A rental firm hires cleaning machines to warehouses, shops and halls. It needs a driverless floor scrubber that wets, scrubs and dries hard floors by itself among people. Hirers are untrained, and machines come back knocked, dirty and sometimes dead. Branch staff must be able to push a dead one to the van, empty it at a floor gully, and take off brushes and squeegee without tools. A cracked outer part must be replaceable on its own.

It works indoors on wet floors, with detergent, lint and grit. It must meet IEC 60335-2-72 and IEC 63327, with safety functions to performance level d.

The maker cuts, forms, machines and welds metal in its own shop. Trade suppliers provide castings, forgings, extrusions, plastics by all common routes, printed parts, rubber goods, springs, circuit boards and coatings.

| Item | Target or limit |
|---|---|
| Volume | 200 a year |
| Works cost | 15,000 euros at most |
| Doorway | passes 1,000 mm clear |
| Aisle | turns on the spot within 1,300 mm |
| Length, height | 1,150 mm, 1,100 mm at most |
| Empty mass | 200 kg at most |
| Scrubbed path | 500 mm at least |
| Speed | 0.9 m/s at least |
| Electrical rating | 24 V, 1,000 W |
| Running time | 3 h a charge |
| Between water stops | 60 min at least |
| Ramps | 1:12, scrubbing |
| Stop from full speed | within 1 m, also down a ramp |
| Person leaning on top | 500 N |

**Design reasoning**

**1. Loads from a full tank and a 1:12 ramp**

I plan for 180 kg empty and about 50 kg of water: 230 kg, or 2,256 N. On the ramp the slope takes 187 N, rolling at 2% takes 45 N, and speeding up at 0.4 m/s² takes 92 N. That is 324 N, or 20 N m on each of two 250 mm wheels.

**2. Turning within 1,300 mm**

Two driven wheels stand near mid-length, with two castors behind. The farthest point, the drain hose's cap, sweeps a circle of about 1,165 mm. With a steered front wheel and the fixed axle where the castor wheels run, the nose would sweep 1,430 mm.

**3. Two brushes, because length is short**

Two 280 mm discs side by side scrub 561 mm. One disc of that width would add 281 mm to the 1,002 mm length, and break the limit.

- The deck is 4 mm stainless plate on parallel links, which keep it level. Slots in its ears let it tilt 5°, more than the ramp's 4.8°.
- The lift's pin sits in forks that are open below. To scrub, the pin drops 5 mm from its seat and the deck floats. Its estimated 22 kg (216 N) and two springs (50 N) press the brushes.
- Lifted 12 mm past its travel height, the deck pushes both discs off against two fingers on the frame. No hand has to reach the hubs.
- A dead machine can't lift its deck, and would keep its brushes. So the lead of the lift's actuator passes a socket on the top deck, where a bridging plug closes it. Branch staff put the plug of a 24 V battery box in its place. That parts the actuator from its driver, and a switch on the box lifts the deck for as long as it is held.

**4. Drying through turns**

The squeegee trails from a pin near the middle and swings 30° each way. Its blades span about 740 mm, some 90 mm beyond the brushes on each side. It rocks 2° to follow the floor, and two knobs release it. Two ropes lift it, so once lowered it moves freely.

**5. Tanks stacked**

The clean tank holds 49 litres, with the 40 litre dirty tank on top. One behind the other in the same space, the clean tank's centre would lie some 110 mm further forward. That moves the full machine's centre of mass by 49 × 110/230 = 23 mm, over half of the 44 mm that keep the castors down. A membrane in one tank would save height that we don't need, and could tear on hire. At 0.27 l/min to each brush, the dirty tank fills in 40 / 0.54 = 74 min.

**6. What each axis needs and has**

| Axis | Needs | Has |
|---|---|---|
| Drive wheel | 20 N m, plus brush and squeegee drag | 24 N m rated, 60 peak, at 80 rpm |
| Brush | 135 N × 0.35 × 0.1 m = 5 N m | 12 N m |
| Deck lift | 216 N weight + 95 N springs at the top, which leaves 439 N to eject both brushes | 750 N, self-locking |
| Squeegee lift | 59 N × 383/116 = 195 N | 750 N, self-locking |
| Lid | about 1 N m | two hinges of 2 N m |

If the castors unload, each drive wheel carries 1,130 N, 89 mm outside its cheek. Two 6205 bearings, 43 mm apart, take it. The outer one sees 1,130 × 79.5/43 = 2,090 N, which gives (14,000/2,090)³ = 300 million turns. An 8 mm cross web, 90 mm deep, ties the cheeks. The wheel's 1,130 N, 92 mm from the middle of the cheek's plate, make 104 N m and stress the web to 10 MPa at its slots.

**7. Stopping without a nose dive**

The full machine's centre of mass is estimated at 44 mm behind the axle and 378 mm up. On the level the castors lift at 9.81 × 44/378 = 1.1 m/s², down a 1:12 ramp at 9.81 × (44 − 378/12)/378 = 0.3. Normal slowing is held to 0.8, which is too much on the ramp: the controller needs a lower limit there before release. The brakes give about 1.7. So two rollers ride 4 mm off the floor, 225 mm ahead of the axle. Fixed rollers would lift the tyres at a ramp's foot, which asks 225/12 − 4 = 15 mm. These sit on arms with damped gas springs and yield 17 mm.

**8. Battery, safety and cables**

Three hours at 1,000 W needs 3 kWh. A lithium iron phosphate pack of 25.6 V and 120 Ah gives 3.07 kWh at 29 kg. Lead-acid at 35 Wh/kg would weigh 88 kg, and take the machine to 239 kg.

A safety scanner looks out at 299 mm height, two safety ultrasonic sensors guard the floor below it, and six sensors watch for drops. The contact edge is the first guard only at 0.1 m/s. If it reacts in 0.13/1.05 = 0.12 s, like the other stops, the machine runs on 12 mm, and 3 more on the brakes, but the edge stands only 8 mm proud. Its own reaction has to be worked out, and the edge made deeper or the creep slower unless the 8 mm then suffice. In a turn on the spot the farthest point moves faster than the wheels, so the relay holds these to 0.1 × 340/583 = 0.058 m/s. Either stop button cuts drive torque, brake coils and both contactors. A handle in a window of the door frees both brakes by cable.

Looms run forward on each side of the tanks, with slack loops to the deck. The suction hose stretches to follow the squeegee.

**9. Covers that cost little and, but for the nose, change singly**

At 200 a year, injection tools for shells up to 866 mm wide would weigh on the 15,000 euros. The covers are 4 mm ABS, formed over one-sided tools and routed; the rear door is curved from sheet. Holes of 14 mm let the screwed covers float up to 4 mm on their M6 screws, which absorbs weld scatter. The crescent round the lid has four bosses, and is screwed on from under the nose's lip: bonded, a crack in it would cost the whole nose. No weld lies between the two, so its holes are 9 mm and let it float 1.5 mm. Grille and sensor cups are set in silicone, which can be cut. A 25 mm square tube under the top deck carries a leaning person: 500 N × 736/4 = 92 N m, 53 MPa, where S235 yields at 235.

**Making**

- Frame: S235 sheet, laser cut and bent, with sawn tube; welded, pivots drilled in line afterwards, powder coated.
- Brush deck, links and squeegee: stainless 304, because they live in detergent.
- Brush hubs and bearing housings: turned aluminium. Axles: turned C45 with ground seats.
- Tanks: rotomoulded HDPE, with spigots moulded at the floor.
- Blades, skirts and seams: cut rubber sheet. Rollers: turned acetal.
- Sensor cups: injection moulded, since twelve a machine make 2,400 a year. Nose blocks and the crescent's bosses: printed, at 400 and 800.
- Bought: gearmotors, wheels, castors, actuators, pump, vacuum motor, battery, scanner, controllers.

**Assembly**

1. Weld and coat the frame. Fit pump, valve, strainer, vacuum motor and anti-tip arms.
2. Build the brush deck on a bench and pin it in. Add the squeegee.
3. Bolt on drive units and castors.
4. Slide in and strap the tanks; test for leaks.
5. Fit electronics, then the battery from behind.
6. Fit edge rail, flanks, side panels, nose, lid, door, rear band and top deck.

For service, the door opens the way to strainer and battery. Blade rubber changes with one hex key.

**Check**

| Target | Verdict |
|---|---|
| Volume 200 a year | the processes chosen suit it; the shop's hours a machine have to be worked out |
| Works cost | not costed; formed covers, rotomoulded tanks, flat-cut frame and bought drives serve it, but quotes and shop hours must be summed against the limit before release |
| 1,000 mm doorway | met: 866 mm, 884 with the squeegee swung out |
| 1,300 mm aisle | met: about 1,165 mm |
| Length, height | met: 1,002 and 969 mm |
| Mass 200 kg | met by estimate: 180 kg |
| Path 500 mm | met: 561 mm |
| Speed 0.9 m/s | met: 1.05 m/s |
| 24 V, 1,000 W; 3 h | to be tested; 3.07 h by calculation, with no reserve for ageing, so the pack must grow unless the measured draw leaves one |
| 60 min between water stops | to be tested; 74 min at 0.54 l/min, to which the 3 l/min pump must be held |
| 1:12 ramp, scrubbing | to be tested for wet grip, and for drag against the 4 N m of rated torque left; peak torque and deck tilt suffice |
| Stop within 1 m | to be tested; down a ramp 1.05²/(2 × 0.89) + 0.13 for reaction = 0.75 m |
| 500 N on top | tube met; the ABS and the other supports to be tested |
| Wet floors, detergent, lint, grit | to be tested: splashes on drives and electronics, detergent on the ABS |
| Tool-free brushes and squeegee, pushing when dead | to be tested; on a dead machine the battery box draws the lift's rod in by 72 + 5 mm, and by 20 more with worn brushes. These 97 mm take 10 s at 10 mm/s and 3 A, and 439 N are left to eject both brushes |
| Draining at a gully | met by a hose from each tank's floor, but for about 1 litre left in the clean tank and half that in the dirty one |
| Covers replaced singly | not met for the nose: projector, camera, sensor hub, sonar unit and speaker are bonded in it, so a crack costs these too; they must be screwed in or set in silicone. Met for the rest: the covers are screwed on; the lid comes off with its hinges, by four screws under the top deck, once its two check cords are undone, and the crescent round it by four under the nose's lip. Grille and sensor cups come out once their silicone is cut |
| IEC standards, level d | not met in reverse or when turning on the spot: only plain ultrasonic sensors watch the back and sides, so a person could be pinned. A second contact edge along both sides and round the back must stop the drives through the safety relay; the edge's place beside squeegee and hoses, within doorway and aisle, has to be worked out. The rest is to be tested |

Trade-offs I accept: the dirty tank is 9 litres smaller than the clean one, and a full charge needs two water stops. The machine reverses only at 0.1 m/s, and no point of it moves faster in a turn on the spot, so half a turn takes 3.14 × 0.34/0.058 = 18 s. How far the edge rail springs in a bump is still to be measured.

The model that follows doesn't have the second contact edge yet, and its release waits for that. Then three tests follow: how far the machine pushes on after a touch at the back, or at a side in a turn, clearing the brushes with the battery out, and one swap each of crescent and lid.

design.py (build123d, millimetres) builds the pieces and their assembly, and ends with product, the parts list, where each made piece names the folder of its shop programs. Its other words: bodies: what moves as one, the first standing still; joins: how the copies of a body hold; joints: a tree, each at 0 in the pose drawn; stops: copies that meet at the end of a range; loops: pins that close a linkage; couples: gears, screws, belts and cables; rolls: how it runs on the floor; springs: their two ends; cables: drawn only; order: each copy with the way it comes from, and how far; show: about six seconds of the product at work; along: threaded on before the wire is fixed; carries: the load of its use; yearly: how many are made in a year; spec: the ratings, loads, sizes and flows of such a product; drives: what moves each axis; tools: tool points with their payload. Part 1 of 5:

FILE: design.py
"""Driverless floor scrubber. The nose points to -y, its left side is +x, and the upright seam stands at y = 0."""
import collections
import functools
import math

from build123d import *


# ---- Body in plan
WALL = 4  # formed ABS covers
HALF_WIDTH = 430
NOSE_LENGTH = 275  # ahead of the seam
NOSE_SIDE_R = 200
NOSE_R = ((HALF_WIDTH - NOSE_SIDE_R) ** 2 + NOSE_LENGTH**2 - NOSE_SIDE_R**2) / (2 * (NOSE_LENGTH - NOSE_SIDE_R))
NOSE_TURN = math.degrees(math.asin((HALF_WIDTH - NOSE_SIDE_R) / (NOSE_R - NOSE_SIDE_R)))  # where the two arcs meet
CORNER_R, CORNER_Y = 100, 465  # upper rear corners
BOW_R = 700  # the back
BOW_TURN = math.degrees(math.asin((HALF_WIDTH - CORNER_R) / (BOW_R - CORNER_R)))
BOW_Y = CORNER_Y - (BOW_R - CORNER_R) * math.cos(math.radians(BOW_TURN))  # its centre

# ---- Nose shell
NOSE_HEM = 72
LIP_Z, LIP_SLOPE, LIP_R = 875, 39, 9  # the lip falls forward from the seam
LIP = Plane((0, 0, LIP_Z), (1, 0, 0), (0, -math.sin(math.radians(LIP_SLOPE)), math.cos(math.radians(LIP_SLOPE))))
MOUTH_HALF, MOUTH_Z = 325, 722  # opening under the lid
GROOVE = [(-12, 260), (14, 276), (24, 323), (-12, 338)]  # scanner groove: depth, height
GROOVE_ARC, GROOVE_R, EDGE_R = 605, 4, 8  # in plan it is flatter than the nose, and so runs out
SCAN_Z, SLIT = 299, (620, 30)
FIELD, FIELD_Z, FIELD_Y = (300, 118), 172, -260  # flat oval field round the grille
GRILLE, GRILLE_R, GRILLE_T, GRILLE_Z = 110, 16, 3, 174
GRILLE_SLOT, GRILLE_PITCH = (62, 9), 23
SPEAKER_HOLE = 70
WINDOW, WINDOW_Z = (72, 16), 455  # light projector
PINHOLE, PINHOLE_Z = 10, 600  # camera
NOSE_SENSORS = [(228, 148), (125, 472), (214, 598), (391, 598)]  # x and height, on both sides; the low pair guards what lies under the scanner's plane
CUP_D, CUP_LIP, CUP_DEPTH, SENSOR_D = 44, 49, 10, 22
SENSOR_L, LOW_SENSOR_L = 24, 13  # the low ones are flat, with an angled plug, and so clear the raised deck
SEAM = [(0, 900), (0, 370), (-66, 160), (-72, 40)]  # y, z of the black strip
SEAM_W, SEAM_T, SEAM_LEAN = 18, 6, 3
EDGE_Z, EDGE_PROUD, EDGE_END = (54, 70), 8, -84  # contact edge under the hem: the upper part of the black band
NOSE_RIM_T, NOSE_RIM_Z = 2, (34, 80)  # a curtain under it, which a brush pushes aside
BACKING_INSET, BACKING_T, BACKING_TOP, BACKING_FLAT = 7, 6, 94, 7  # the rail against which the edge is squeezed; the shell hangs free of it
BACKING_BENDS = [(NOSE_R - BACKING_INSET, 35.5), (180, 24.5), (16, 30)]  # radius of its face, and turn, from the middle to each straight tail
TAIL_TOP, TAIL_END, TAIL_BEND, TAIL_SCREW = 130, 362, 8, (374, (103, 121))  # the tails rise, and turn in to a lug on each outrigger
EDGE_PLUG, EDGE_PLUG_HOLE = (320, 64), 8  # x and height at which the edge's lead passes the rail
RIM_T, SIDE_RIM_Z, SIDE_RIM_Y, SIDE_RIM_DIP = 4, (52, 80), (-62, 385), 130  # ahead of the dip it falls to the curtain's edge
NOSE_SCREW = (348, -55)  # through the lip's flange, under the lid

# ---- Crescent and lid, in the plane of the lip
CRESCENT_FOOT, CRESCENT_TOP, CRESCENT_OPEN = (420, 345), (398, 284), (376, 263)  # half axes
CRESCENT_H, LID_V, HORN_V = 24, 14, (-11, 8)
CRESCENT_BOSS, CRESCENT_BOSS_AT = 18, [(344, -110), (144, -239)]  # on both sides; it is screwed on from under the lip
LID = (396, 294)  # its front edge stands over the bevel, for the fingertips
GRIP_DEPTH, GRIP_R = 15, 300  # a shallow dish under that edge takes them
CORD_AT, CORD_RISE, CORD_D, EYE_PAD = (230, -196), 31, 2, (25, 5)  # check cords: eye on the lip, and how far the lid's lies behind it
SCOOP, SCOOP_DEPTH, SCOOP_RUN, SCOOP_BANK = (303, 195), 13, 165, 40

# ---- Top deck
TOP_Z, TOP_FRONT, TOP_BREAK, TOP_FALL, TOP_BLEND, TOP_EDGE_R = 905, 9, 240, 6, 1000, 60
TOP_SLOPE = Plane((0, TOP_BREAK, TOP_Z), (1, 0, 0), (0, math.sin(math.radians(TOP_FALL)), math.cos(math.radians(TOP_FALL))))
SHOULDER, EAVES = 26, 3  # from the deck down to the top of the green body, over which its rim laps, so that water runs off outside
STOP_AT, BEACON_AT, KEY_AT, PANEL_HOLE = (360, 170), (192, 150), (-146, 137), 22.3  # IEC 60947-5-1 panel hole
LIFT_SOCKET_AT = (280, 105)  # here a branch battery lifts the brush deck of a dead robot
SCREEN_AT, SCREEN_HOLE = (215, 135), (180, 110)  # on the slope
TOP_SCREW_X, TOP_SCREW_Y, TOP_SCREW_V = 270, 55, 215

# ---- Flanks, side panels and back
SIDE_HEM, SPLIT_X, COVER_GAP = 58, 350, 2
OVERHANG, OVERHANG_Z, KNUCKLE_R = 45, (680, 745), 12
PANEL_ARC, PANEL_R, LAND = (780, 20), 726, 12  # front edge of the grey panel, and the lap behind the flank
CREASE_ARC, CREASE_R, FACET_DEPTH = (700, -25), 782, 14
PANEL_INSET, PANEL_SHIFT, TUCK, TUCK_Z = FACET_DEPTH + WALL, 30, 30, 190
FLANK_X, PANEL_X = HALF_WIDTH - WALL, HALF_WIDTH - PANEL_INSET - WALL  # inner faces
PANEL_HEEL = [(405, SIDE_HEM), (560, 175)]  # the hem rises over the squeegee
SIDE_SENSOR = (182, 312)
DOOR_R, DOOR_Y = BOW_R - PANEL_INSET, BOW_Y - PANEL_SHIFT
DOOR_SCREW_TURN, DOOR_SCREW_Z, BAND_SCREW_Z = 22, (250, 545), 795
REAR_SENSOR_TURN, REAR_SENSOR_Z = 15, 400
SERVICE_TURN, SERVICE_Z, SERVICE_SET, SERVICE_W, SERVICE_WINDOW = -12.5, 532, 10, 160, (148, 48)  # a plate on the frame, behind a window in the door
SERVICE_PITCH, CHARGE_HOLE, RELEASE_PULL, RELEASE_DEPTH = 64, 30, 20, 45  # it carries the charge socket and the handle that frees the brakes
VENT, VENT_HOLE, VENT_BACK, VENT_MAT, VENT_TURN, VENT_Z = 105, 92, -6, (84, 8), (-5, -16), 620  # louvred filters, on the side away from the drain hoses
DOOR_SEAL, SEAL_SQUEEZE = (8, 8), 1.5  # sponge rubber between the door and the band over it
HAND_HOLE, HAND_TURN, HAND_Z = (124, 210), 23.7, 400  # lets the two drain hoses out, and a hand in to the strainer
CLIP_TURN, CLIP_Z, CLIP_OFF, CUFF_L = (4, 19.3), (795, 580), (32, 44), 70  # the dirty hose hangs on the band and the clean one on the door, each with its mouth above its tank
CORNER_SCREW_TURN = 32  # flanks and side panels
M4_HOLE, M5_HOLE, M6_HOLE, M8_HOLE = 4.5, 5.5, 6.6, 9
COVER_HOLE, COVER_WASHER = 14, 25  # each cover on the frame floats 4 each way on its M6 screws, for the scatter of welding and forming and for heat; the crescent, on the nose, floats 1.5

# ---- Frame, welded
PLATE, LUG_T = 6, 4
BASE_Z, BASE_T, BASE_FRONT, BASE_INSET = 266, 4, 25, PANEL_INSET + WALL + 1
TRAY_Z, TRAY_T, TRAY_HALF, TRAY_BACK, TRAY_FLANGE = 352, 3, 345, 305, 240
ON_BASE, ON_TRAY = BASE_Z + BASE_T, TRAY_Z + TRAY_T
CHEEK_X, CHEEK_R, CHEEK_Y, CHEEK_BEND = 245, 76, (30, 450), 8
WEB_Y, WEB_Z, WEB_T = 108, 176, 8  # the cross web ties the cheeks together, close over the gearboxes, against the wheels' overhang
SPINE_X, SPINE_WINDOW = 50, (60, 310)
POST, POST_WALL, POST_X, POST_Y, RAIL_Z, RAIL_VENT = 25, 3, 392.5, (34, 405), 700, 40  # square tube
HEADER_Z, HEADER_T, HEADER_HALF, HEADER_BACK = 890, 3, 395, 75
BULKHEAD_Y, BULKHEAD_T = 425, 2.5  # its rear face
TAB, TAB_T, TAB_DROP = (34, 30), 3, 16  # tapped tabs behind the covers of the back
BULKHEAD_Z = (DOOR_SCREW_Z[1] + TAB_DROP, BAND_SCREW_Z + TAB_DROP)  # undersides of its flanges
PROP_Y, PROP_X = STOP_AT[1] + 19, (335, 368)  # under the top deck, behind each stop button
BEARER_Z, STAY_HALF = TOP_Z - WALL - 0.5 - POST / 2, 340  # a tube between the props and a stay on the bulkhead bear whoever leans on the deck
CLINCH = {3: (4.2, 6.3, 1.5), 4: (5.4, 7.9, 2), 6: (8.7, 11, 4)}  # self-clinching nuts: hole, body, height
RIVET_HOLE, RIVET_FLANGE, RIVET_HEAD = 9, 19, 1.5  # blind rivet nuts M6
OUTRIGGER_X, TIP_ROLLER = 345, (-85, 29)  # 4 clear of the floor
# Each anti-tip roller rides on an arm that a damped gas spring holds down with 200 N. In a stop on the brakes, 1.7 m/s2, the full robot pitches 2.3 degrees.
# The rollers yield 17, for the foot of a 1:12 ramp, so that the tyres keep their grip; then the arms meet their stops, with the nose still 15 off the floor
TIP_PIVOT, TIP_ARM_T, TIP_RISE, TIP_STOP_R, TIP_STOP_TURN = (-10, 40), 8, 13, 45, 110  # a screw in the arm's curved slot is both its stops
STRUT_L, STRUT_STROKE, STRUT_TUBE, STRUT_ROD, STRUT_EYE, STRUT_END = 185, 60, (15, 90), 6, (18, 6), 16  # gas spring 6/15
STRUT_PIN, STRUT_THREAD, STRUT_PIN_HEAD = 10, (8, 13), (16, 7)  # ISO 7379 shoulder screws, which take the damper's blow at a sill
STRUT_FITTED, STRUT_FOOT = STRUT_L - 2, (TIP_ROLLER[0], 68)
CLEAT, CLEAT_T, CLEAT_HOLE, CLEAT_Z = (50, 40, 40), 2, 12, (520, 795)  # leg, foot, width
LEG_CLEAT_Z, LEG_SLANT, RAIL_LUG_Y = (153, 300), 7.2, 0  # two more on the facet hold each flank's leg: to the edge rail's lug, and to the post
BLOCK_TURN, BLOCK_R = 18, 160  # nose blocks, about the centre of the nose's side arc
HINGE_X, HINGE_AXIS, HINGE_W, HINGE_SCREW, LID_OPENS = 340, (2, 904), 40, (10, 46), 80

# ---- Wheel drives; lengths run outward from the cheek's outer face
AXLE_Y, WHEEL_D, WHEEL_W, TYRE_T, TRACK = 140, 250, 70, 18, 680
AXLE_D, STUB_D, COLLAR_D, AXLE_ENDS = 25, 20, 31, (-44, 110)
AXLE_SEAT, SLIP, KEY_PLAY, END_HOLE = AXLE_D + 0.01, 0.03, (0.04, 0.3), (26, 32)  # bearing seats k5; thread and core of the M10
BEARING_D, BEARING_W, INNER_RING, BEARING_AT = 52, 15, 33.6, (2, 45)  # 6205
HOUSING_SEAT = BEARING_D + 0.02  # H7: the outer rings stand still, and slide in
FLANGE_D, FLANGE_T, SPIGOT_D, PILOT_D, BARREL_D, BARREL_END = 144, 12, 102, 46, 66, 72
HOUSING_PCD, GEARBOX_PCD, PIN_WAY = 124, 86, 16  # drill and pins reach the spines through the cheeks
CIRCLIP, SEAL = (55, 2.15), (35, 7)  # DIN 472 groove; DIN 3760 shaft and width
WHEEL_KEY, STUB_KEY, HUB_KEY = (8, 7, 4, 32), (6, 6, 3.5, 32), (6, 6, 3.5, 25)  # DIN 6885: width, height, depth in the shaft, length
WHEEL_KEY_AT, STUB_KEY_AT, HUB_KEY_AT = 90, -24, 49
CASTOR_AT, CASTOR_D, CASTOR_H, CASTOR_TRAIL, CASTOR_HOLES = (185, 395), 100, 128, 38, (80, 60)
LEVER_AT, LEVER_T, LEVER_HUB, LEVER_R, LEVER_TURN = -196, 3, 40, 45, 25  # each brake's release lever turns about the axle
ADJUSTER_AT, ADJUSTER_L, BOWDEN_D = (68, 165), 24, 5  # where the sheaths of the release cables end, on the base plate

# ---- Brush deck
BRUSH_D, BRUSH_X, BRUSH_Y, DISC_Z = 280, 140.5, -62, 33  # under load the tufts splay into each other
DECK_Z, DECK_T, DECK_R, DECK_LIFT = 66, 4, 151, 60
ON_DECK = DECK_Z + DECK_T
DECK_RIM, SKIRT, SKIRT_BAND, SKIRT_SCREW_Z = (4, 36), (3, 10), (1, 42), 54  # thickness and lower edge of each
SKIRT_SLOT = 12  # the skirt is set higher as the bristles wear
FOOT_PCD, FOOT_T, NOZZLE_R, NOZZLE_HOLE = 144, 10, 72, 12.5
JET_D = 1.2  # at 0.27 l/min each nozzle's jet takes 47 mbar and the longer hose 0.4, so both brushes get the same
HUB_Z, HUB_FLANGE, HUB_NECK, HUB_BEAD, BEAD_RAMP = (23, 31, 42, 50, 56, 64), 90, 40, 40.8, 1.3
HUB_TIP = 29  # its cone finds the funnel of a brush that lies up to 15 off
HUB_RECESS = (25, 10)  # keeps washer and screw off the floor when the bristles have worn by 20
LOBE_CORE, LOBE_AT, LOBE_D, LOBE_BLEND = 60, 30, 20, 7
FENCE_Y, FENCE_R, FENCE_Z, PRONG_W = 121, 138, (HUB_Z[0], 56), 8  # behind each hub, two prongs stop a new brush within 5 of its place
LINK, LINK_SLANT, LINK_W, EAR_Z, EAR_FOOT = 150, 11.5, 28, (135, 205), 32
DECK_PITCH = 5  # the ears' upper holes are slots, in which the deck tilts nose up to lie on a 1:12 ramp
PIN_D, PIN_HOLE, BUSH_D, BUSH_FLANGE = 12, 12.2, 14, (20, 1)
WELD_PLAY = 0.3  # beside each welded plate that a pin passes
LINK_X = SPINE_X + PLATE + WELD_PLAY + BUSH_FLANGE[1]
PIN_CLIP, ACTUATOR_CLIP, FORK_CLIP = (9, 1.1, 18.5), (8, 1, 16), (7, 0.9, 14)  # DIN 6799: groove, thickness, outside
SPRING_X, SPRING_D, SPRING_WIRE, SPRING_FREE, SPRING_COILS, HOOK_GROOVE = 35, 24, 3, 138, 33, 3.4  # its lengths are taken inside the hooks
RETRACTED, STROKE, EYE_W, EYE_RISE, ACTUATOR_PIN = 205, 100, 20, 14, 10  # both actuators
EJECT, FINGER_Y, FINGER_Z = 12, (-124, -110), 111  # lifted this much further, the brushes meet a finger on each spine, which pushes them off
FINGER_WAY = (18, 38)  # slots in the deck, which let the fingers pass wherever its side play leaves it
ROD_OUT, LUG_HOLE = (DECK_LIFT + EJECT, 20), ACTUATOR_PIN + 0.2  # deck rod and squeegee rod, where each just takes up its load
LUG_X, LUG_R, LIFT_PIN = EYE_W / 2 + 0.5, 12, (-135, 335)
FORK, FORK_MOUTH = (32, 20), 24  # the deck's lugs are forks, open below: it rises 50 off the rod's pin, and drops back on to it
FORK_X, FORK_PIN_L, FORK_GRIP = LUG_X + 2, 35, EYE_W + 0.2  # that pin has no head; two clips between the forks keep it centred in the rod

# ---- Squeegee
SWING_Y, SWING, SWING_PIN = 180, 30, (16, 60)  # ISO 7379 shoulder screw
YOKE_W, YOKE_END, ARM_PIVOT, ARM_T, ARM_LIFT = 60, 232, (214, 222), 4, 10
ARM_X, ARM_BARS = YOKE_W / 2 + 0.5, [(330, 200), (520, 178)]
ARM_TOOLING = (490, 182)  # a second small hole, by which the arm is screwed down while its edges are broken
# Two ropes run from the rod through one fairlead to the two arms. When the squeegee is swung only the far one is taut, and pulls it to the middle before it lifts
ROPE_PIN, ROPE_D, ROPE_HOLE_Z, FAIRLEAD_Z, FAIRLEAD_D = (ARM_BARS[0][0], 665), 2, 217, 300, 12
# The beam rocks on a carrier between two cross plates, and so follows the floor; the slots in these set its pitch
CARRIER, CARRIER_EAR, ROCK_Z, ROCK, ROCK_SLOT, ROCK_BUSH = (200, 76), 44, 68, 2, 6, (8, 10, (15, 1), 4.5)
BUFFER, BUFFER_STUD, BUMPER_R, BUMPER_Z = 20, 18, 175, 212  # rubber mounts; where the swing's bumpers meet the arm
BEAM_Z, BEAM_T, RIB_T, RIB_Z, BLADE_T, STRAP_T, BLADE_SCREW_Z = 40, 4, 4, 16, 4, 1.5, 28
STRIP_EDGE = 0.2  # ribs, straps and skirt bands are handled when the rubber is changed: brushing breaks their edges by this
FRONT_ARC, REAR_ARC = (113, 461, 51.5), (197, 423, 60.5)  # centre's y, radius of the blade's seat, half angle
KNOB_AT, SPIGOT_Y, HOSE_D, SPIGOT_L = (72, 591), 597, 38, 44
HOSE_Y, HOSE_NOTCH = 584, (150, 262)  # the suction hose rises behind the battery, through a notch in the door
ROLLER_D, ROLLER_W, ROLLER_PIN, END_PIN, END_ROLLER = 50, 20, 12, 8, (377, 378)  # ISO 7379 shoulder screws
TAIL_ROLLER_Y, LAY_OVER, TAIL_SLOT, SHIM = 660, 3, 8, 1  # the blades bend over until the tail rollers land; these are set in slots
ACETAL_PLAY = 0.2  # running fits, which swell when wet

# ---- Tanks and what serves them
DRAIN_D, DRAIN_X, SIGHT_X, FEED_X, SPIGOT_END = 25, 215, 238, 272, 330  # spigots are moulded at the floors, and drilled open
Tank = collections.namedtuple("Tank", "front bottom top edge spigots")
SOLUTION = Tank(-200, ON_TRAY, 545, 16, ((SIGHT_X, DRAIN_D), (FEED_X, DRAIN_D)))  # 49 litres
RECOVERY = Tank(-90, SOLUTION.top, 820, 20, ((DRAIN_X, HOSE_D),))
FULL_Z = 742  # 40 litres: the level switch trips 18 under the hatch's lip, and 30 before the ball shuts the suction
TANK_W, TANK_BACK, TANK_WALL, TANK_R, TANK_DRAFT = 600, 295, 5, 60, 1.5
FACET_Z, FACET_SLOPE, HATCH_V, HATCH_HOLE, HATCH_R, HATCH_FLANGE, HATCH_H = 730, 25, 112, (330, 140), 30, 15, 14
FILLER_Y, FILLER_HOLE, FILLER_H = -146, 60, 36
SPILL_TRAY, SPILL_DRAFT, OVERFLOW_D, OVERFLOW_Z = (200, 98, 50), 5, 19, 19  # round the filler; its hose ends over the floor
PAD_AT, PAD_D, PAD_H, FLUTE_R, FLUTE_DEPTH, FLUTE_X, FLUTE_Y = (170, 150), 160, 8, 60, 8, 75, (30, 178)
FLOOR_RIB_X, FLOOR_RIB_R, FLOOR_RIB_H, FLOOR_RIB_END = 50, 30, 18, 68  # the floors bear the suction
TANK_STRAP_Y, TANK_STRAP_W, TANK_SCREW_X = (128, 247), 25, 322
PORT_AT, PORT_HOLE, PORT_BARB_Z, OUTLET_X = (110, 178), 50, 24, 205
LEVEL_X, LEVEL_RISE, LEVEL_HOLE, LEVEL_STEM, FLOAT_PIVOT, FLOAT_RISE = -190, 38, 23, 15.4, 22, 20  # level switches
CAGE_THREAD = (44, -17, -TANK_WALL)  # under the two ports: diameter, from, to
BASKET_D, CAGE_D, CAGE_L, BALL_D = 100, 76, 115, 50
DEFLECTOR, DEMISTER_T = (64, 56), 15  # a plate in the basket breaks the jet over the water; foam round the float's cage catches spray, lint and suds
BAFFLE_Y, BAFFLE_Z, BAFFLE_W, BAFFLE_DRAFT = 135, 725, 30, 3  # a fold in the roof parts the inlet from the air port, down to below the full mark
BATTERY, BATTERY_Y, BATTERY_FOOT = (440, 190, 205), 450, (150, 108)
POLE, POLE_X = (22, 16), (-14, 14, -70)  # plus, minus and charge, from the middle of the riser
VACUUM_AT, VACUUM_FEET, MUFFLER_AT = (-305, 380), 50, (15, 115)
PUMP_AT, PUMP_FEET, VALVE_AT, STRAINER_AT, SMALL_FEET = (155, 190), (80, 56), (OUTLET_X, 65), (290, 478), 44
BARB_Z, STRAINER_BARB_Z = 36, 75
CLAMP_AT = [(290, 50), (-290, 50), (-130, 61)]  # cable clamps, before the loops to the deck
PROJECTOR, CAMERA, SENSOR_HUB, SENSOR_HUB_Z = (100, 40, 40), (50, 30, 26), (150, 50, 24), 535  # behind the nose
SONAR_UNIT, SONAR_AT = (80, 30, 24), (-235, 225)  # works the low pair of sensors
SCANNER_Y, SCANNER_SCREW = -205, (22, -17)
DROP_SENSOR, DROP_FEET, DROP_FOOT_T, DROP_DIP, DROP_SOCKET_X = (40, 30, 40), 54, 3.6, 38, 10
# x, y, height and outward turn of each pair of drop sensors. Two pairs look down through the slit: 740 ahead of the axle, and 670 ahead and 55 outside the tyres,
# so that an edge met at any slant is seen before a wheel comes to it. The third looks out under the door, 270 behind the castors and outside the tyres
DROP_AT = [(190, -180, TRAY_Z, 0), (255, -152, TRAY_Z, 25), (200, 490, BASE_Z, 135)]

# ---- Electronics on the bulkhead
Unit = collections.namedtuple("Unit", "x z width height depth sockets")
COMPUTER, CLEANING_DRIVER, DRIVE_CONTROLLER = Unit(-255, 750, 180, 100, 50, 8), Unit(110, 750, 130, 100, 40, 9), Unit(285, 750, 140, 100, 40, 8)
CONVERTER, FUSE_BOX, RESISTOR = Unit(-262, 600, 60, 50, 36, 3), Unit(-154, 600, 104, 50, 50, 10), Unit(91, 595, 30, 40, 20, 2)
CONTACTORS = [Unit(x, 600, 50, 50, 60, 3) for x in (-51, 25)]
SAFETY_RELAY, GYRO, SOCKET_W = Unit(184, 600, 104, 50, 60, 18), Unit(277, 595, 30, 40, 20, 1), 12
UNITS = [COMPUTER, CLEANING_DRIVER, DRIVE_CONTROLLER, CONVERTER, FUSE_BOX, *CONTACTORS, RESISTOR, SAFETY_RELAY, GYRO]
BOARD, BOARD_T, BOARD_AT, BOARD_HOLES, STANDOFF = (160, 100), 1.6, (-60, 750), (150, 90), 8
BOARD_PLUGS, PLUG_PITCH, PLUG_ROW = 12, 11, -38  # along the board's lower edge
LOOM_HOLE, LOOM_AT, RISER_AT, MOTOR_HOLE, MOTOR_HOLE_AT = 60, (342, 630), (-60, 510), 30, (90, 136)
RISER_COLLAR = 10  # keeps water on the flange from running down to the battery


# ==== Shared outlines
LOW = (Align.CENTER, Align.CENTER, Align.MIN)
HIGH = (Align.CENTER, Align.CENTER, Align.MAX)
SIDES = (1, -1)  # left, right


def sin(degrees):
    return math.sin(math.radians(degrees))


def cos(degrees):
    return math.cos(math.radians(degrees))


def tan(degrees):
    return math.tan(math.radians(degrees))


def beside(points, by):
    """The polyline that runs at a distance to the right of the given one."""
    ways = [(Vector(b) - Vector(a)).normalized() for a, b in zip(points, points[1:])]
    normals = [Vector(way.Y, -way.X) for way in ways]
    pairs = zip([normals[0], *normals], [*normals, normals[-1]])
    return [tuple(Vector(p) + (a + b) * (by / (1 + a.dot(b))))[:2] for p, (a, b) in zip(points, pairs)]


def strip(path, thickness, radius, plane=Plane.XY):
    """Section of a bent sheet whose middle runs along the path; radius is inside the bends."""
    right, left = beside(path, thickness / 2), beside(path, -thickness / 2)
    with BuildSketch(plane) as section:
        with BuildLine():
            Polyline(*right, *left[::-1], close=True)
        make_face()
        for k in range(1, len(path) - 1):
            turns_left = (Vector(path[k]) - Vector(path[k - 1])).cross(Vector(path[k + 1]) - Vector(path[k])).Z > 0
            for corner, outside in ((right[k], turns_left), (left[k], not turns_left)):
                fillet(section.vertices().sort_by_distance(corner)[0], radius + thickness * outside)
    return section.sketch


def plan(z, inset=0, shift=0):
    """The body's outline at a height, drawn in by inset, with its back moved forward by shift."""
    side, nose, corner, bow = (r - inset for r in (NOSE_SIDE_R, NOSE_R, CORNER_R, BOW_R))
    half = HALF_WIDTH - inset
    cheek = (nose * sin(NOSE_TURN), NOSE_R - NOSE_LENGTH - nose * cos(NOSE_TURN))
    hip = (bow * sin(BOW_TURN), BOW_Y - shift + bow * cos(BOW_TURN))
    with BuildSketch(Plane.XY.offset(z)) as outline:
        with BuildLine():
            RadiusArc((-cheek[0], cheek[1]), cheek, -nose)
            RadiusArc(cheek, (half, 0), -side)
            Line((half, 0), (half, CORNER_Y - shift))
            RadiusArc((half, CORNER_Y - shift), hip, -corner)
            RadiusArc(hip, (-hip[0], hip[1]), -bow)
            RadiusArc((-hip[0], hip[1]), (-half, CORNER_Y - shift), -corner)
            Line((-half, CORNER_Y - shift), (-half, 0))
            RadiusArc((-half, 0), (-cheek[0], cheek[1]), -side)
        make_face()
    return outline.sketch


def on_nose(x, z):
    """The tangent plane on the outside of the nose."""
    side_x = HALF_WIDTH - NOSE_SIDE_R
    middle = abs(x) <= NOSE_R * sin(NOSE_TURN)
    centre, r = (Vector(0, NOSE_R - NOSE_LENGTH, z), NOSE_R) if middle else (Vector(math.copysign(side_x, x), 0, z), NOSE_SIDE_R)
    out = Vector((x - centre.X) / r, -math.sqrt(1 - ((x - centre.X) / r) ** 2), 0)
    return Plane(centre + out * r, (-out.Y, out.X, 0), out)


def on_back(turn, z, r=DOOR_R, centre_y=DOOR_Y):
    """The tangent plane on the back, so many degrees round toward the left."""
    return Plane((r * sin(turn), centre_y + r * cos(turn), z), (-cos(turn), sin(turn), 0), (sin(turn), cos(turn), 0))


def facet_x(y, z):
    """The inside of the left flank, where it slopes in from the crease to the land."""
    arcs = ((PANEL_ARC, PANEL_R + LAND), (CREASE_ARC, CREASE_R))
    land, crease = (centre[0] - math.sqrt((r + WALL / 20) ** 2 - (z - centre[1] - WALL / 6) ** 2) for centre, r in arcs)
    return FLANK_X - FACET_DEPTH * (y - crease) / (land - crease)


def top_height(y):
    return TOP_Z - max(0, y - TOP_BREAK) * tan(TOP_FALL)


def under_top(drop):
    """Side view of all that lies more than drop under the crown of the top deck."""
    with BuildSketch(Plane.YZ) as view:
        Polygon((-150, 0), (750, 0), (750, top_height(750) - drop), (TOP_BREAK, TOP_Z - drop), (-150, TOP_Z - drop), align=None)
        fillet(view.vertices().sort_by_distance((TOP_BREAK, TOP_Z))[0], TOP_BLEND)
    return view.sketch


NOSE_SENSOR_SEATS = [on_nose(side * x, z) for x, z in NOSE_SENSORS for side in SIDES]
SIDE_SENSOR_SEATS = [Plane((side * (HALF_WIDTH - PANEL_INSET), *SIDE_SENSOR), (0, side, 0), (side, 0, 0)) for side in SIDES]
REAR_SENSOR_SEATS = [on_back(side * REAR_SENSOR_TURN, REAR_SENSOR_Z) for side in SIDES]
DOOR_SCREW_SEATS = [on_back(side * DOOR_SCREW_TURN, z) for z in DOOR_SCREW_Z for side in SIDES]
BAND_SCREW_SEATS = [on_back(turn, BAND_SCREW_Z, BOW_R, BOW_Y) for turn in (DOOR_SCREW_TURN, 0, -DOOR_SCREW_TURN)]
PANEL_SCREW_SEATS = [on_back(side * CORNER_SCREW_TURN, z) for side in SIDES for z in DOOR_SCREW_Z]
FLANK_SCREW_SEATS = [on_back(side * CORNER_SCREW_TURN, BAND_SCREW_Z, BOW_R, BOW_Y) for side in SIDES]
CLIP_SEATS = [on_back(CLIP_TURN[0], CLIP_Z[0], BOW_R, BOW_Y), on_back(CLIP_TURN[1], CLIP_Z[1])]
VENT_SEATS = [on_back(turn, VENT_Z) for turn in VENT_TURN]
TOP_SCREW_SEATS = [Plane((side * TOP_SCREW_X, TOP_SCREW_Y, TOP_Z)) for side in SIDES] + [TOP_SLOPE.shift_origin(TOP_SLOPE.from_local_coords((side * TOP_SCREW_X, TOP_SCREW_V))) for side in SIDES]
LIP_SCREW_SEATS = [LIP.shift_origin(LIP.from_local_coords((side * NOSE_SCREW[0], NOSE_SCREW[1]))) for side in SIDES]
CRESCENT_SEATS = [LIP.shift_origin(LIP.from_local_coords((side * u, v))) for u, v in CRESCENT_BOSS_AT for side in SIDES]
SERVICE_SEAT = on_back(SERVICE_TURN, SERVICE_Z, DOOR_R - SERVICE_SET)
RELEASE_SEAT, CHARGE_SEAT = (SERVICE_SEAT.shift_origin(SERVICE_SEAT.from_local_coords((side * SERVICE_PITCH / 2, 0))) for side in SIDES)
EDGE_PLUG_SEAT = on_nose(*EDGE_PLUG).offset(-BACKING_INSET)
TAIL_SCREW_SEATS = [Plane((side * TAIL_SCREW[0], RAIL_LUG_Y - BACKING_T, z), (1, 0, 0), (0, -1, 0)) for side in SIDES for z in TAIL_SCREW[1]]


# ==== Covers. Each *_form(wall) is the solid under the cover's outside (0) or inside (WALL).
@functools.cache
def nose_form(wall):
    with BuildPart() as form:
        extrude(plan(0, wall), 1400)
        split(bisect_by=LIP.offset(-wall), keep=Keep.BOTTOM)
        split(bisect_by=Plane.XZ.offset(-20))
        fillet([e for e in form.faces().sort_by(Axis(LIP.origin, LIP.z_dir))[-1].edges() if e.center().Y < 19], LIP_R - wall)
        with BuildSketch(Plane.YZ) as groove:  # scanner groove
            Polygon(*[(depth - NOSE_LENGTH, z) for depth, z in beside(GROOVE, wall)], align=None)
            fillet(groove.vertices().sort_by(Axis.X)[-2:], GROOVE_R + wall)
        revolve(axis=Axis((0, GROOVE_ARC - NOSE_LENGTH, 0), (0, 0, 1)), revolution_arc=360, mode=Mode.SUBTRACT)
        fillet(form.edges(Select.NEW), EDGE_R - wall)
        with BuildSketch(Plane((0, FIELD_Y + wall, FIELD_Z), (1, 0, 0), (0, -1, 0))):  # oval field
            SlotOverall(*(size + 2 * wall * tan(17.5) for size in FIELD))
        extrude(amount=22, taper=-55, mode=Mode.SUBTRACT)
        fillet(form.edges(Select.NEW), EDGE_R - wall)
    return form.part


def nose_mouth():
    with BuildSketch(Plane.XZ) as mouth:
        with Locations((0, LIP_Z + 10)):
            Ellipse(MOUTH_HALF, LIP_Z + 10 - MOUTH_Z)
    return mouth.sketch


def nose_windows():
    with BuildSketch(Plane.XZ) as windows:
        with Locations((0, SCAN_Z)):
            RectangleRounded(*SLIT, 8)
        with Locations((0, WINDOW_Z)):
            SlotOverall(*WINDOW)
        with Locations((0, GRILLE_Z)):
            Circle(SPEAKER_HOLE / 2)
    return windows.sketch


def make_nose_shell():
    with BuildPart() as shell:
        add(nose_form(0))
        split(bisect_by=Plane.XY.offset(NOSE_HEM))
        with BuildSketch(Plane.YZ):
            Polygon(*beside(SEAM, SEAM_W / 2)[::-1], (-300, SEAM[0][1]), (-300, SEAM[-1][1]), align=None)
        extrude(amount=450, both=True, mode=Mode.INTERSECT)
        add(nose_form(WALL), mode=Mode.SUBTRACT)
        extrude(nose_mouth(), 300, mode=Mode.SUBTRACT)
        extrude(nose_windows(), 300, mode=Mode.SUBTRACT)
        with Locations(*NOSE_SENSOR_SEATS):
            Cylinder(CUP_D / 2, 20, mode=Mode.SUBTRACT)
        with Locations(on_nose(0, PINHOLE_Z)):
            Cylinder(PINHOLE / 2, 20, mode=Mode.SUBTRACT)
        with Locations(*CRESCENT_SEATS):
            Cylinder(M8_HOLE / 2, 20, mode=Mode.SUBTRACT)
        with Locations(*LIP_SCREW_SEATS):
            Cylinder(COVER_HOLE / 2, 20, mode=Mode.SUBTRACT)
    return shell.part


@functools.cache
def crescent_form(wall, below=0):
    """In the plane of the lip; below carries the bevel on past its foot."""
    def section(h):
        part = (h + wall * 1.03) / CRESCENT_H
        a, b = (foot + (top - foot) * part for foot, top in zip(CRESCENT_FOOT, CRESCENT_TOP))
        with BuildSketch(Plane.XY.offset(h)) as ring:
            with Locations((0, LID_V * part)):
                Ellipse(a - wall * 0.33, b)
        return ring.sketch

    with BuildPart() as form:
        loft([section(-below), section(CRESCENT_H - wall)])
        with Locations((0, LID_V - LID[1], CRESCENT_H - GRIP_DEPTH + GRIP_R)):  # finger dish
            Sphere(GRIP_R + wall, rotation=(0, 0, 90), mode=Mode.SUBTRACT)
    return form.part


def crescent_waste():
    """What is routed away: the opening under the lid, and all behind the two horns."""
    horn = [(CRESCENT_TOP[0], HORN_V[1]), (CRESCENT_FOOT[0], HORN_V[0]), (450, HORN_V[0]), (450, 400)]
    with BuildSketch() as waste:
        Polygon(*horn, *[(-u, v) for u, v in horn[::-1]], align=None)
        with Locations((0, LID_V)):
            Ellipse(*CRESCENT_OPEN)
    return waste.sketch


def crescent_hem():
    """Takes the feather edge off the bevel's foot."""
    with BuildSketch() as hem:
        Ellipse(CRESCENT_FOOT[0] - 1, CRESCENT_FOOT[1] - 2)
    return hem.sketch


def make_crescent():
    with BuildPart() as crescent:
        add(crescent_form(0))
        add(crescent_form(WALL, 2), mode=Mode.SUBTRACT)
        extrude(crescent_waste(), 40, both=True, mode=Mode.SUBTRACT)
        extrude(crescent_hem(), 40, both=True, mode=Mode.INTERSECT)
        split(bisect_by=Plane.XY.offset(0.1))  # just clear of the lip, on which its bosses stand
    return crescent.part


@functools.cache
def lid_form(wall):
    top, bank = CRESCENT_H + WALL - wall, 1 / tan(SCOOP_BANK)
    with BuildPart() as form:
        with Locations((0, -130, top)):
            Box(900, 400, 40, align=HIGH)
        with BuildPart(mode=Mode.SUBTRACT):  # scooped field between the two creases
            for h in (-16, 2):
                with BuildSketch(Plane.XY.offset(top + h)):
                    with Locations((0, LID_V)):
                        Ellipse(*(half + h * bank + wall * tan(SCOOP_BANK / 2) for half in SCOOP))
            loft()
            split(bisect_by=Plane((0, LID_V, top - SCOOP_DEPTH), (1, 0, 0), (0, SCOOP_DEPTH, SCOOP_RUN)))
    return form.part


def lid_outline():
    with BuildSketch() as outline:
        with Locations((0, LID_V)):
            Ellipse(*LID)
        split(bisect_by=Plane.XZ.offset(-LID_V))
    return outline.sketch


def make_lid():
    with BuildPart() as lid:
        extrude(lid_outline(), 40)
        add(lid_form(0), mode=Mode.INTERSECT)
        add(lid_form(WALL), mode=Mode.SUBTRACT)
    return lid.part


@functools.cache
def top_form(wall):
    with BuildPart() as form:
        loft([plan(TOP_Z - 130, wall - 20, 4.5), plan(TOP_Z + 10, wall - 13, 4.5)], ruled=True)
        split(bisect_by=Plane.XZ.offset(-1), keep=Keep.BOTTOM)
        extrude(under_top(wall), 500, both=True, mode=Mode.INTERSECT)
        crown = form.faces().filter_by(lambda f: f.normal_at().Z > 0.9).edges()
        rim = [e for e in crown if e.center().Y > 5 and sum(e.is_same(other) for f in form.faces() if f.normal_at().Z > 0.9 for other in f.edges()) == 1]
        fillet(rim, TOP_EDGE_R - wall)
    return form.part


def top_outline():
    with BuildSketch() as outline:
        add(plan(0, -EAVES))
        split(bisect_by=Plane.XZ.offset(-TOP_FRONT), keep=Keep.BOTTOM)
    return outline.sketch


def screen_opening():
    """Seen from above."""
    with BuildSketch() as opening:
        with Locations(tuple(TOP_SLOPE.from_local_coords(SCREEN_AT))[:2]):
            RectangleRounded(*SCREEN_HOLE, 8)
    return opening.sketch


def make_top_deck():
    with BuildPart() as deck:
        extrude(top_outline(), TOP_Z + 5)
        add(top_form(0), mode=Mode.INTERSECT)
        add(top_form(WALL), mode=Mode.SUBTRACT)
        extrude(screen_opening(), TOP_Z, mode=Mode.SUBTRACT)
        with Locations(Plane.XY.offset(TOP_Z)):
            with Locations(STOP_AT, (-STOP_AT[0], STOP_AT[1]), BEACON_AT, KEY_AT, LIFT_SOCKET_AT):
                Cylinder(PANEL_HOLE / 2, 20, mode=Mode.SUBTRACT)
        with Locations(*TOP_SCREW_SEATS):
            Cylinder(COVER_HOLE / 2, 20, mode=Mode.SUBTRACT)
    return deck.part


@functools.cache
def upper_form(wall):
    """The green body, whose back overhangs."""
    low, high = (z + wall * 0.3 for z in OVERHANG_Z)
    with BuildPart() as form:
        loft([plan(0, wall, OVERHANG), plan(low, wall, OVERHANG), plan(high, wall), plan(TOP_Z + 30, wall)], ruled=True)
    return form.part


@functools.cache
def flank_form(wall):
    with BuildPart() as form:
        add(upper_form(wall))
        for part in (0, 1.2):  # facet from the land round the grey panel out to the crease
            with BuildSketch(Plane.YZ.offset(HALF_WIDTH - wall - FACET_DEPTH * (1 - part))):
                with Locations(Vector(PANEL_ARC) + (Vector(CREASE_ARC) - Vector(PANEL_ARC)) * part + Vector(0, wall / 6)):
                    Circle(PANEL_R + LAND + (CREASE_R - PANEL_R - LAND) * part + wall / 20)
        loft(mode=Mode.SUBTRACT)
    return form.part


def panel_opening(r, top):
    with BuildSketch() as opening:
        with Locations(PANEL_ARC):
            Circle(r)
        split(bisect_by=Plane.XZ.offset(-top))
    return opening.sketch


def flank_outline():
    with BuildSketch(Plane.YZ) as outline:
        Polygon(*beside(SEAM, -SEAM_W / 2), (700, SEAM[-1][1]), (700, SEAM[0][1]), align=None)
        add(Plane.YZ.to_local_coords(under_top(SHOULDER)), mode=Mode.INTERSECT)
        add(panel_opening(PANEL_R, OVERHANG_Z[0]), mode=Mode.SUBTRACT)
        split(bisect_by=Plane.XZ.offset(-SIDE_HEM), keep=Keep.BOTTOM)
    return outline.sketch


@functools.cache
def make_left_flank():
    with BuildPart() as flank:
        extrude(flank_outline(), HALF_WIDTH + 5, dir=(1, 0, 0))
        split(bisect_by=Plane.YZ.offset(SPLIT_X))
        add(flank_form(0), mode=Mode.INTERSECT)
        add(flank_form(WALL), mode=Mode.SUBTRACT)
        with Locations(FLANK_SCREW_SEATS[0]):
            Cylinder(COVER_HOLE / 2, 20, mode=Mode.SUBTRACT)
    return flank.part


def make_right_flank():
    with BuildPart() as flank:
        add(mirror(make_left_flank(), Plane.YZ, mode=Mode.PRIVATE))
    return flank.part


@functools.cache
def lower_form(wall):
    """The grey body, tucked in toward the floor at the back."""
    inset, tuck = PANEL_INSET + wall, TUCK * TUCK_Z / (TUCK_Z - SIDE_HEM)
    with BuildPart() as form:
        loft([plan(0, inset, PANEL_SHIFT + tuck), plan(TUCK_Z, inset, PANEL_SHIFT), plan(OVERHANG_Z[1], inset, PANEL_SHIFT)], ruled=True)
    return form.part


def panel_outline():
    with BuildSketch(Plane.YZ) as outline:
        Polygon((0, SIDE_HEM), *PANEL_HEEL, (700, PANEL_HEEL[-1][1]), (700, TOP_Z), (0, TOP_Z), align=None)
        add(panel_opening(PANEL_R + LAND - 1, OVERHANG_Z[0] - COVER_GAP), mode=Mode.INTERSECT)
    return outline.sketch


@functools.cache
def make_left_panel():
    with BuildPart() as panel:
        extrude(panel_outline(), HALF_WIDTH, dir=(1, 0, 0))
        split(bisect_by=Plane.YZ.offset(SPLIT_X))
        add(lower_form(0), mode=Mode.INTERSECT)
        add(lower_form(WALL), mode=Mode.SUBTRACT)
        with Locations(SIDE_SENSOR_SEATS[0]):
            Cylinder(CUP_D / 2, 20, mode=Mode.SUBTRACT)
        with Locations(*PANEL_SCREW_SEATS[:2]):
            Cylinder(COVER_HOLE / 2, 20, mode=Mode.SUBTRACT)
    return panel.part


def make_right_panel():
    with BuildPart() as panel:
        add(mirror(make_left_panel(), Plane.YZ, mode=Mode.PRIVATE))
    return panel.part


def band_outline():
    half = SPLIT_X - COVER_GAP
    end, middle = (top_height(BOW_Y + math.sqrt(BOW_R**2 - x**2)) - SHOULDER for x in (half, 0))
    with BuildSketch(Plane.XZ) as outline:
        with BuildLine():
            Polyline((-half, end), (-half, OVERHANG_Z[0]), (half, OVERHANG_Z[0]), (half, end))
            ThreePointArc((half, end), (0, middle), (-half, end))
        make_face()
    return outline.sketch


@functools.cache
def band_form(wall):
    """The bow of the green body, with the knuckle of its overhang rounded."""
    with BuildPart() as form:
        Box(2 * (SPLIT_X + 30), 700, TOP_Z, align=(Align.CENTER, Align.MIN, Align.MIN))
        add(upper_form(wall), mode=Mode.INTERSECT)
        fillet(form.edges().sort_by_distance((0, BOW_Y + BOW_R, OVERHANG_Z[1]))[0], KNUCKLE_R - wall)
    return form.part


def make_rear_band():
    with BuildPart() as band:
        extrude(band_outline(), 700, dir=(0, 1, 0))
        add(band_form(0), mode=Mode.INTERSECT)
        add(band_form(WALL), mode=Mode.SUBTRACT)
        with Locations(*BAND_SCREW_SEATS):
            Cylinder(COVER_HOLE / 2, 20, mode=Mode.SUBTRACT)
        with Locations(CLIP_SEATS[0]):
            Cylinder(M5_HOLE / 2, 20, mode=Mode.SUBTRACT)
    return band.part


def door_arc(inner, outer, z):
    """In plan, across the door's width; inner and outer count from its outside."""
    half = math.degrees(math.asin((SPLIT_X - COVER_GAP) / DOOR_R))
    return arc_band((DOOR_Y, DOOR_R, half), inner, outer, z)


def make_rear_door():
    windows = [(HAND_TURN, HAND_Z, HAND_HOLE, 12), (0, TUCK_Z, (HOSE_NOTCH[0], 2 * (HOSE_NOTCH[1] - TUCK_Z)), 12), (SERVICE_TURN, SERVICE_Z, SERVICE_WINDOW, 12),
               *[(turn, VENT_Z, (VENT_HOLE, VENT_HOLE), 3) for turn in VENT_TURN]]
    with BuildPart() as door:
        extrude(door_arc(-WALL, 0, TUCK_Z), OVERHANG_Z[0] - COVER_GAP - TUCK_Z, dir=(0, 0, 1))
        with Locations(*DOOR_SCREW_SEATS):
            Cylinder(COVER_HOLE / 2, 20, mode=Mode.SUBTRACT)
        with Locations(*REAR_SENSOR_SEATS):
            Cylinder(CUP_D / 2, 20, mode=Mode.SUBTRACT)
        with Locations(CLIP_SEATS[1]):
            Cylinder(M5_HOLE / 2, 20, mode=Mode.SUBTRACT)
        for turn, z, (width, height), corner in windows:
            for r in (DOOR_R - 15, DOOR_R + 5):
                with BuildSketch(on_back(turn, z, r)):
                    RectangleRounded(width * r / DOOR_R, height, corner)
            loft(mode=Mode.SUBTRACT)
    return door.part


@functools.cache
def make_sensor_cup():
    """Its lip lies on the cover at z = 0."""
    floor, bore, seat = -CUP_DEPTH, SENSOR_D / 2, CUP_D / 2 - 0.1
    with BuildPart() as cup:
        with BuildSketch(Plane.XZ) as section:
            Polygon((bore + 0.1, floor), (bore, floor - 6), (bore + 2, floor - 6), (bore + 2.1, floor - 2), (bore + 4, floor - 2), (seat - 0.1, -WALL), (seat, 0), (CUP_LIP / 2, 0),
                    (CUP_LIP / 2 - 0.05, 0.9), (CUP_LIP / 2 - 0.5, 1.2), (seat - 1.5, 1.2), (seat - 2, 1 - WALL), (bore + 3, floor), align=None)
            for corner, radius in (((bore + 2.1, floor - 2), 0.5), ((bore + 3, floor), 0.5), ((seat, 0), 0.1)):
                fillet(section.vertices().sort_by_distance(corner)[0], radius)
        revolve()
    return cup.part


def make_grille():
    with BuildPart() as grille:
        with BuildSketch():
            RectangleRounded(GRILLE, GRILLE, GRILLE_R)
            with GridLocations(0, GRILLE_PITCH, 1, 3):
                SlotOverall(*GRILLE_SLOT, mode=Mode.SUBTRACT)
        extrude(amount=GRILLE_T)
    return grille.part


@functools.cache
def make_left_seam():
    x, knee = HALF_WIDTH + 1 - SEAM_T / 2, SEAM[1][1] - 20
    with BuildPart() as seam:
        with BuildSketch(Plane.YZ):
            Polygon(*beside(SEAM, SEAM_W / 2), *beside(SEAM, -SEAM_W / 2)[::-1], align=None)
        extrude(amount=HALF_WIDTH + 5, dir=(1, 0, 0))
        path = [(x, TOP_Z - SHOULDER - 4), (x, knee), (x - (knee - SIDE_HEM) * tan(SEAM_LEAN), SIDE_HEM)]
        extrude(strip(path, SEAM_T, 200, Plane.XZ), 100, both=True, mode=Mode.INTERSECT)
    return seam.part


def make_right_seam():
    with BuildPart() as seam:
        add(mirror(make_left_seam(), Plane.YZ, mode=Mode.PRIVATE))
    return seam.part


def along_backing(near, far, z, until):
    """In plan: a band between two depths behind the face of the edge rail, whose tails end at y = until. The rolls need a short flat between two arcs."""
    with BuildSketch(Plane.XY.offset(z)) as band:
        with BuildLine():
            ends = []
            for depth in (near, far):
                start = Vector(0, BACKING_INSET + depth - NOSE_LENGTH)
                at, way = start, Vector(1, 0)
                for k, (radius, turn) in enumerate(BACKING_BENDS, 1):
                    arc = JernArc(at, way, radius - depth, turn)
                    way, flat = arc % 1, BACKING_FLAT if k < len(BACKING_BENDS) else until - (arc @ 1).Y
                    at = Line(arc @ 1, arc @ 1 + way * flat) @ 1
                ends.append((start, at))
            for outer, inner in zip(*ends):
                Line(outer, inner)
        make_face()
        mirror(about=Plane.YZ)
    return band.sketch

def make_edge_rail():
    low, face, knee = EDGE_Z[0], RAIL_LUG_Y - BACKING_T / 2, RAIL_LUG_Y - BACKING_T - TAIL_BEND - 2
    band = along_backing(0, BACKING_T, low, knee + 1)
    x = band.vertices().sort_by(Axis.X)[-1].X - BACKING_T / 2
    with BuildPart() as rail:
        extrude(band, TAIL_TOP - low, dir=(0, 0, 1))
        for side in SIDES:
            extrude(strip([(side * x, knee), (side * x, face), (side * TAIL_END, face)], BACKING_T, TAIL_BEND), TAIL_TOP, dir=(0, 0, 1))
        with BuildSketch(Plane.YZ):
            Polygon((-NOSE_LENGTH, low), (SIDE_RIM_Y[0], low), (knee - 4, BACKING_TOP), (RAIL_LUG_Y + 1, BACKING_TOP), (RAIL_LUG_Y + 1, TAIL_TOP), (knee - 20, TAIL_TOP),
                    (EDGE_END + 4, BACKING_TOP), (-NOSE_LENGTH, BACKING_TOP), align=None)
        extrude(amount=HALF_WIDTH, both=True, mode=Mode.INTERSECT)
        with Locations(*TAIL_SCREW_SEATS):
            Cylinder(M6_HOLE / 2, 3 * BACKING_T, mode=Mode.SUBTRACT)
        with Locations(EDGE_PLUG_SEAT):
            Cylinder(EDGE_PLUG_HOLE / 2, 3 * BACKING_T, mode=Mode.SUBTRACT)
    return rail.part


def make_nose_rim():
    """Bonded to the back of the edge rail."""
    low, high = NOSE_RIM_Z
    with BuildPart() as rim:
        extrude(along_backing(BACKING_T, BACKING_T + NOSE_RIM_T, low, SIDE_RIM_Y[0]), high - low, dir=(0, 0, 1))
        with Locations(EDGE_PLUG_SEAT):
            Cylinder(EDGE_PLUG_HOLE / 2, 4 * BACKING_T, mode=Mode.SUBTRACT)
    return rim.part


def make_side_rim():
    (front, back), (low, high) = SIDE_RIM_Y, SIDE_RIM_Z
    with BuildPart() as rim:
        with BuildSketch(Plane.YZ) as side:
            Polygon((front, NOSE_RIM_Z[0]), (SIDE_RIM_DIP, low), (back, low), (back, high), (front, high), align=None)
            fillet(side.vertices(), 3)
        extrude(amount=RIM_T)
    return rim.part


# ==== Shared shapes of the inside
def pair(x, *rest):
    return [(side * x, *rest) for side in SIDES]


def ring_of(diameter, count=4, start=45):
    return [(diameter / 2 * cos(start + k * 360 / count), diameter / 2 * sin(start + k * 360 / count)) for k in range(count)]


def grid_of(size, at=(0, 0)):
    return [(at[0] + a * size[0] / 2, at[1] + b * size[1] / 2) for a in SIDES for b in SIDES]


def moved(points, by):
    return [(x + by[0], y + by[1]) for x, y in points]


def discs(diameter, points):
    with BuildSketch() as sketch:
        with Locations(*points):
            Circle(diameter / 2)
    return sketch.sketch


def half_section(*points):
    """Radius and height of a turned shape."""
    with BuildSketch(Plane.XZ) as section:
        Polygon(*points, align=None)
    return section.sketch


def stepped(start, *steps, bore=0):
    """Half section of diameters that follow each other; each step is a diameter and the height at which it ends."""
    points, z = [(bore / 2, start)], start
    for diameter, end in steps:
        points += [(diameter / 2, z), (diameter / 2, end)]
        z = end
    return half_section(*points, (bore / 2, z))


def rims(builder, diameter, *heights):
    """The round edges of that diameter at those heights."""
    return [e for e in builder.edges().filter_by(GeomType.CIRCLE) if abs(e.radius - diameter / 2) < 0.01 and any(abs(e.arc_center.Z - z) < 0.01 for z in heights)]


def arc_band(arc, inner, outer, z):
    """Part of a ring about the centre of a blade's arc; inner and outer count from its radius."""
    centre, radius, half = arc
    with BuildSketch(Plane.XY.offset(z)) as band:
        with BuildLine():
            a, b = (CenterArc((0, centre), radius + r, 90 - half, 2 * half) for r in (inner, outer))
            Line(a @ 0, b @ 0)
            Line(a @ 1, b @ 1)
        make_face()
    return band.sketch


def blade_seats(arc, out, turns=tuple(k * 0.225 for k in range(-4, 5)), z=BLADE_SCREW_Z):
    """On the outside of a blade's strap; out is -1 at the front and 1 at the rear."""
    centre, radius, half = arc
    seats = [on_back(half * k, z, radius + out * (BLADE_T + STRAP_T), centre) for k in turns]
    return [Plane(seat.origin, seat.x_dir, seat.z_dir * out) for seat in seats]


def on_tank_back(tank, x, z):
    return Plane((x, TANK_BACK - (z - tank.bottom) * tan(TANK_DRAFT), z), (-1, 0, 0), (0, cos(TANK_DRAFT), sin(TANK_DRAFT)))


def on_spigot(tank, x):
    return Plane((x, SPIGOT_END, tank.bottom + tank.edge), (-1, 0, 0), (0, 1, 0))


def on_bulkhead(x, z, off=0):
    return Plane((x, BULKHEAD_Y + off, z), (-1, 0, 0), (0, 1, 0))


def unit_screws(unit):
    return [(unit.x + side * (unit.width / 2 + 6), unit.z) for side in SIDES]


LINK_PIVOTS = [(BRUSH_Y + LINK * cos(LINK_SLANT), z + LINK * sin(LINK_SLANT)) for z in EAR_Z]
DECK_PIN = (LIFT_PIN[0], LIFT_PIN[1] - RETRACTED - ROD_OUT[0])
HUB_FLOOR = HUB_Z[0] + HUB_RECESS[1]
ON_CARRIER = BEAM_Z + BEAM_T + ARM_T
CROSS_PLATE_AT = CARRIER[1] / 2 + ROCK_BUSH[2][1] + 0.2 + SHIM  # from the spigot to each inner face
SPRING_L = math.dist((BRUSH_Y, EAR_Z[1]), LINK_PIVOTS[0]) + PIN_CLIP[0]
TIP_STOP = (TIP_PIVOT[0] + TIP_STOP_R * cos(TIP_STOP_TURN), TIP_PIVOT[1] + TIP_STOP_R * sin(TIP_STOP_TURN))
TIP_ARM_X, STRUT_X = OUTRIGGER_X - BUSH_FLANGE[1], OUTRIGGER_X + PLATE + STRUT_EYE[1] / 2 + 2
STRUT_HEAD = (STRUT_FOOT[0], STRUT_FOOT[1] + STRUT_FITTED)
BLOCK_AT = (HALF_WIDTH - NOSE_SIDE_R + BLOCK_R * cos(BLOCK_TURN), -BLOCK_R * sin(BLOCK_TURN))
VACUUM_FOOT_AT = moved(ring_of(2 * VACUUM_FEET, 3, 60), VACUUM_AT)
VALVE_SCREW_AT = [at for unit in (VALVE_AT, STRAINER_AT) for at in moved(pair(SMALL_FEET / 2, 0), unit)] + CLAMP_AT
BATTERY_SCREW_AT = pair(BATTERY_FOOT[0], BATTERY_Y + BATTERY_FOOT[1])
STRAP_SCREW_AT = [at for y in TANK_STRAP_Y for at in pair(TANK_SCREW_X, y)]
DROP_SENSORS = [Pos(side * x, y, z) * Rot(0, 0, side * turn) for x, y, z, turn in DROP_AT for side in SIDES]
DROP_SCREW_AT = [tuple((place * Pos(*at)).position) for place in DROP_SENSORS for at in pair(DROP_FEET / 2, 0)]
CLEAT_Y = POST_Y[0] - RIVET_HEAD - CLEAT_T
LEG_CLEAT_AT = list(zip((RAIL_LUG_Y - CLEAT_T, CLEAT_Y), LEG_CLEAT_Z))
LEG_REACH = round(facet_x(*LEG_CLEAT_AT[1]) - POST_X - 0.2, 1)  # from a leg cleat's foot to its screw
LEG_SCREW_X = (round(facet_x(*LEG_CLEAT_AT[0]) - LEG_REACH - 0.1, 1), POST_X)
RIVET_Z = (LEG_CLEAT_Z[1], *CLEAT_Z)
HINGE_SCREW_AT = [at for x, in pair(HINGE_X) for at in moved(pair(*HINGE_SCREW), (x, HINGE_AXIS[0]))]
SKIRT_R = DECK_R + SKIRT[0] + SKIRT_BAND[0]
SKIRT_SEATS = [Plane((x + SKIRT_R * cos(turn), SKIRT_R * sin(turn), SKIRT_SCREW_Z), (-sin(turn), cos(turn), 0), (cos(turn), sin(turn), 0))
               for x, turn in ((30, -90), (BRUSH_X, -55), (BRUSH_X, 0), (BRUSH_X, 55), (30, 90))]
FACET = Plane((0, RECOVERY.front, FACET_Z), (1, 0, 0), (0, -sin(FACET_SLOPE), cos(FACET_SLOPE)))
HATCH_SEAT = FACET.shift_origin(FACET.from_local_coords((0, HATCH_V)))
SPILL_SEAT = Plane((0, FILLER_Y, SOLUTION.top))
FILLER_SEAT = SPILL_SEAT.offset(WALL)
OVERFLOW_SEAT = Plane((SPILL_TRAY[0] / 2 + OVERFLOW_Z * tan(SPILL_DRAFT), 0, OVERFLOW_Z), (0, 1, 0), (cos(SPILL_DRAFT), 0, -sin(SPILL_DRAFT)))  # on the spill tray
PORT_SEATS = [Plane((*at, RECOVERY.top)) for at in pair(*PORT_AT)]  # from the squeegee, to the vacuum motor
LEVEL_SEATS = [on_tank_back(SOLUTION, LEVEL_X, SOLUTION.bottom + LEVEL_RISE), on_tank_back(RECOVERY, LEVEL_X, FULL_Z)]
SUB = Mode.SUBTRACT


# ==== Frame
def make_base_plate():
    with BuildPart() as base:
        with BuildSketch(Plane.XY.offset(BASE_Z)):
            add(plan(0, BASE_INSET, PANEL_SHIFT))
            split(bisect_by=Plane.XZ.offset(-BASE_FRONT), keep=Keep.BOTTOM)
            with Locations(*pair(SPINE_X + PLATE / 2, BASE_FRONT)):
                Rectangle(PLATE + 0.4, 2 * (WEB_Y - BASE_FRONT), mode=SUB)
            with Locations(*pair(LINK_X + PLATE / 2, BASE_FRONT)):  # the upper links rise into these
                Rectangle(2 * PLATE, 24, mode=SUB)
            with Locations((0, ROPE_PIN[0] - 5)):  # lifting ropes
                SlotOverall(160, 40, mode=SUB)
            with Locations((0, HOSE_Y + 28)):  # suction hose
                RectangleRounded(HOSE_NOTCH[0], 120, 30, mode=SUB)
            add(discs(12.5, [(0, SWING_Y)]), mode=SUB)
            add(discs(MOTOR_HOLE, pair(*MOTOR_HOLE_AT)), mode=SUB)
            add(discs(50, moved([MUFFLER_AT], VACUUM_AT)), mode=SUB)
            add(discs(6, pair(*ADJUSTER_AT)), mode=SUB)
            add(discs(M6_HOLE, VACUUM_FOOT_AT), mode=SUB)
            add(discs(M5_HOLE, grid_of(PUMP_FEET, PUMP_AT) + VALVE_SCREW_AT), mode=SUB)
            add(discs(CLINCH[6][0], BATTERY_SCREW_AT), mode=SUB)
            add(discs(4, [(x, y) for x, y, z in DROP_SCREW_AT if z < ON_BASE]), mode=SUB)
        extrude(amount=BASE_T)
    return base.part
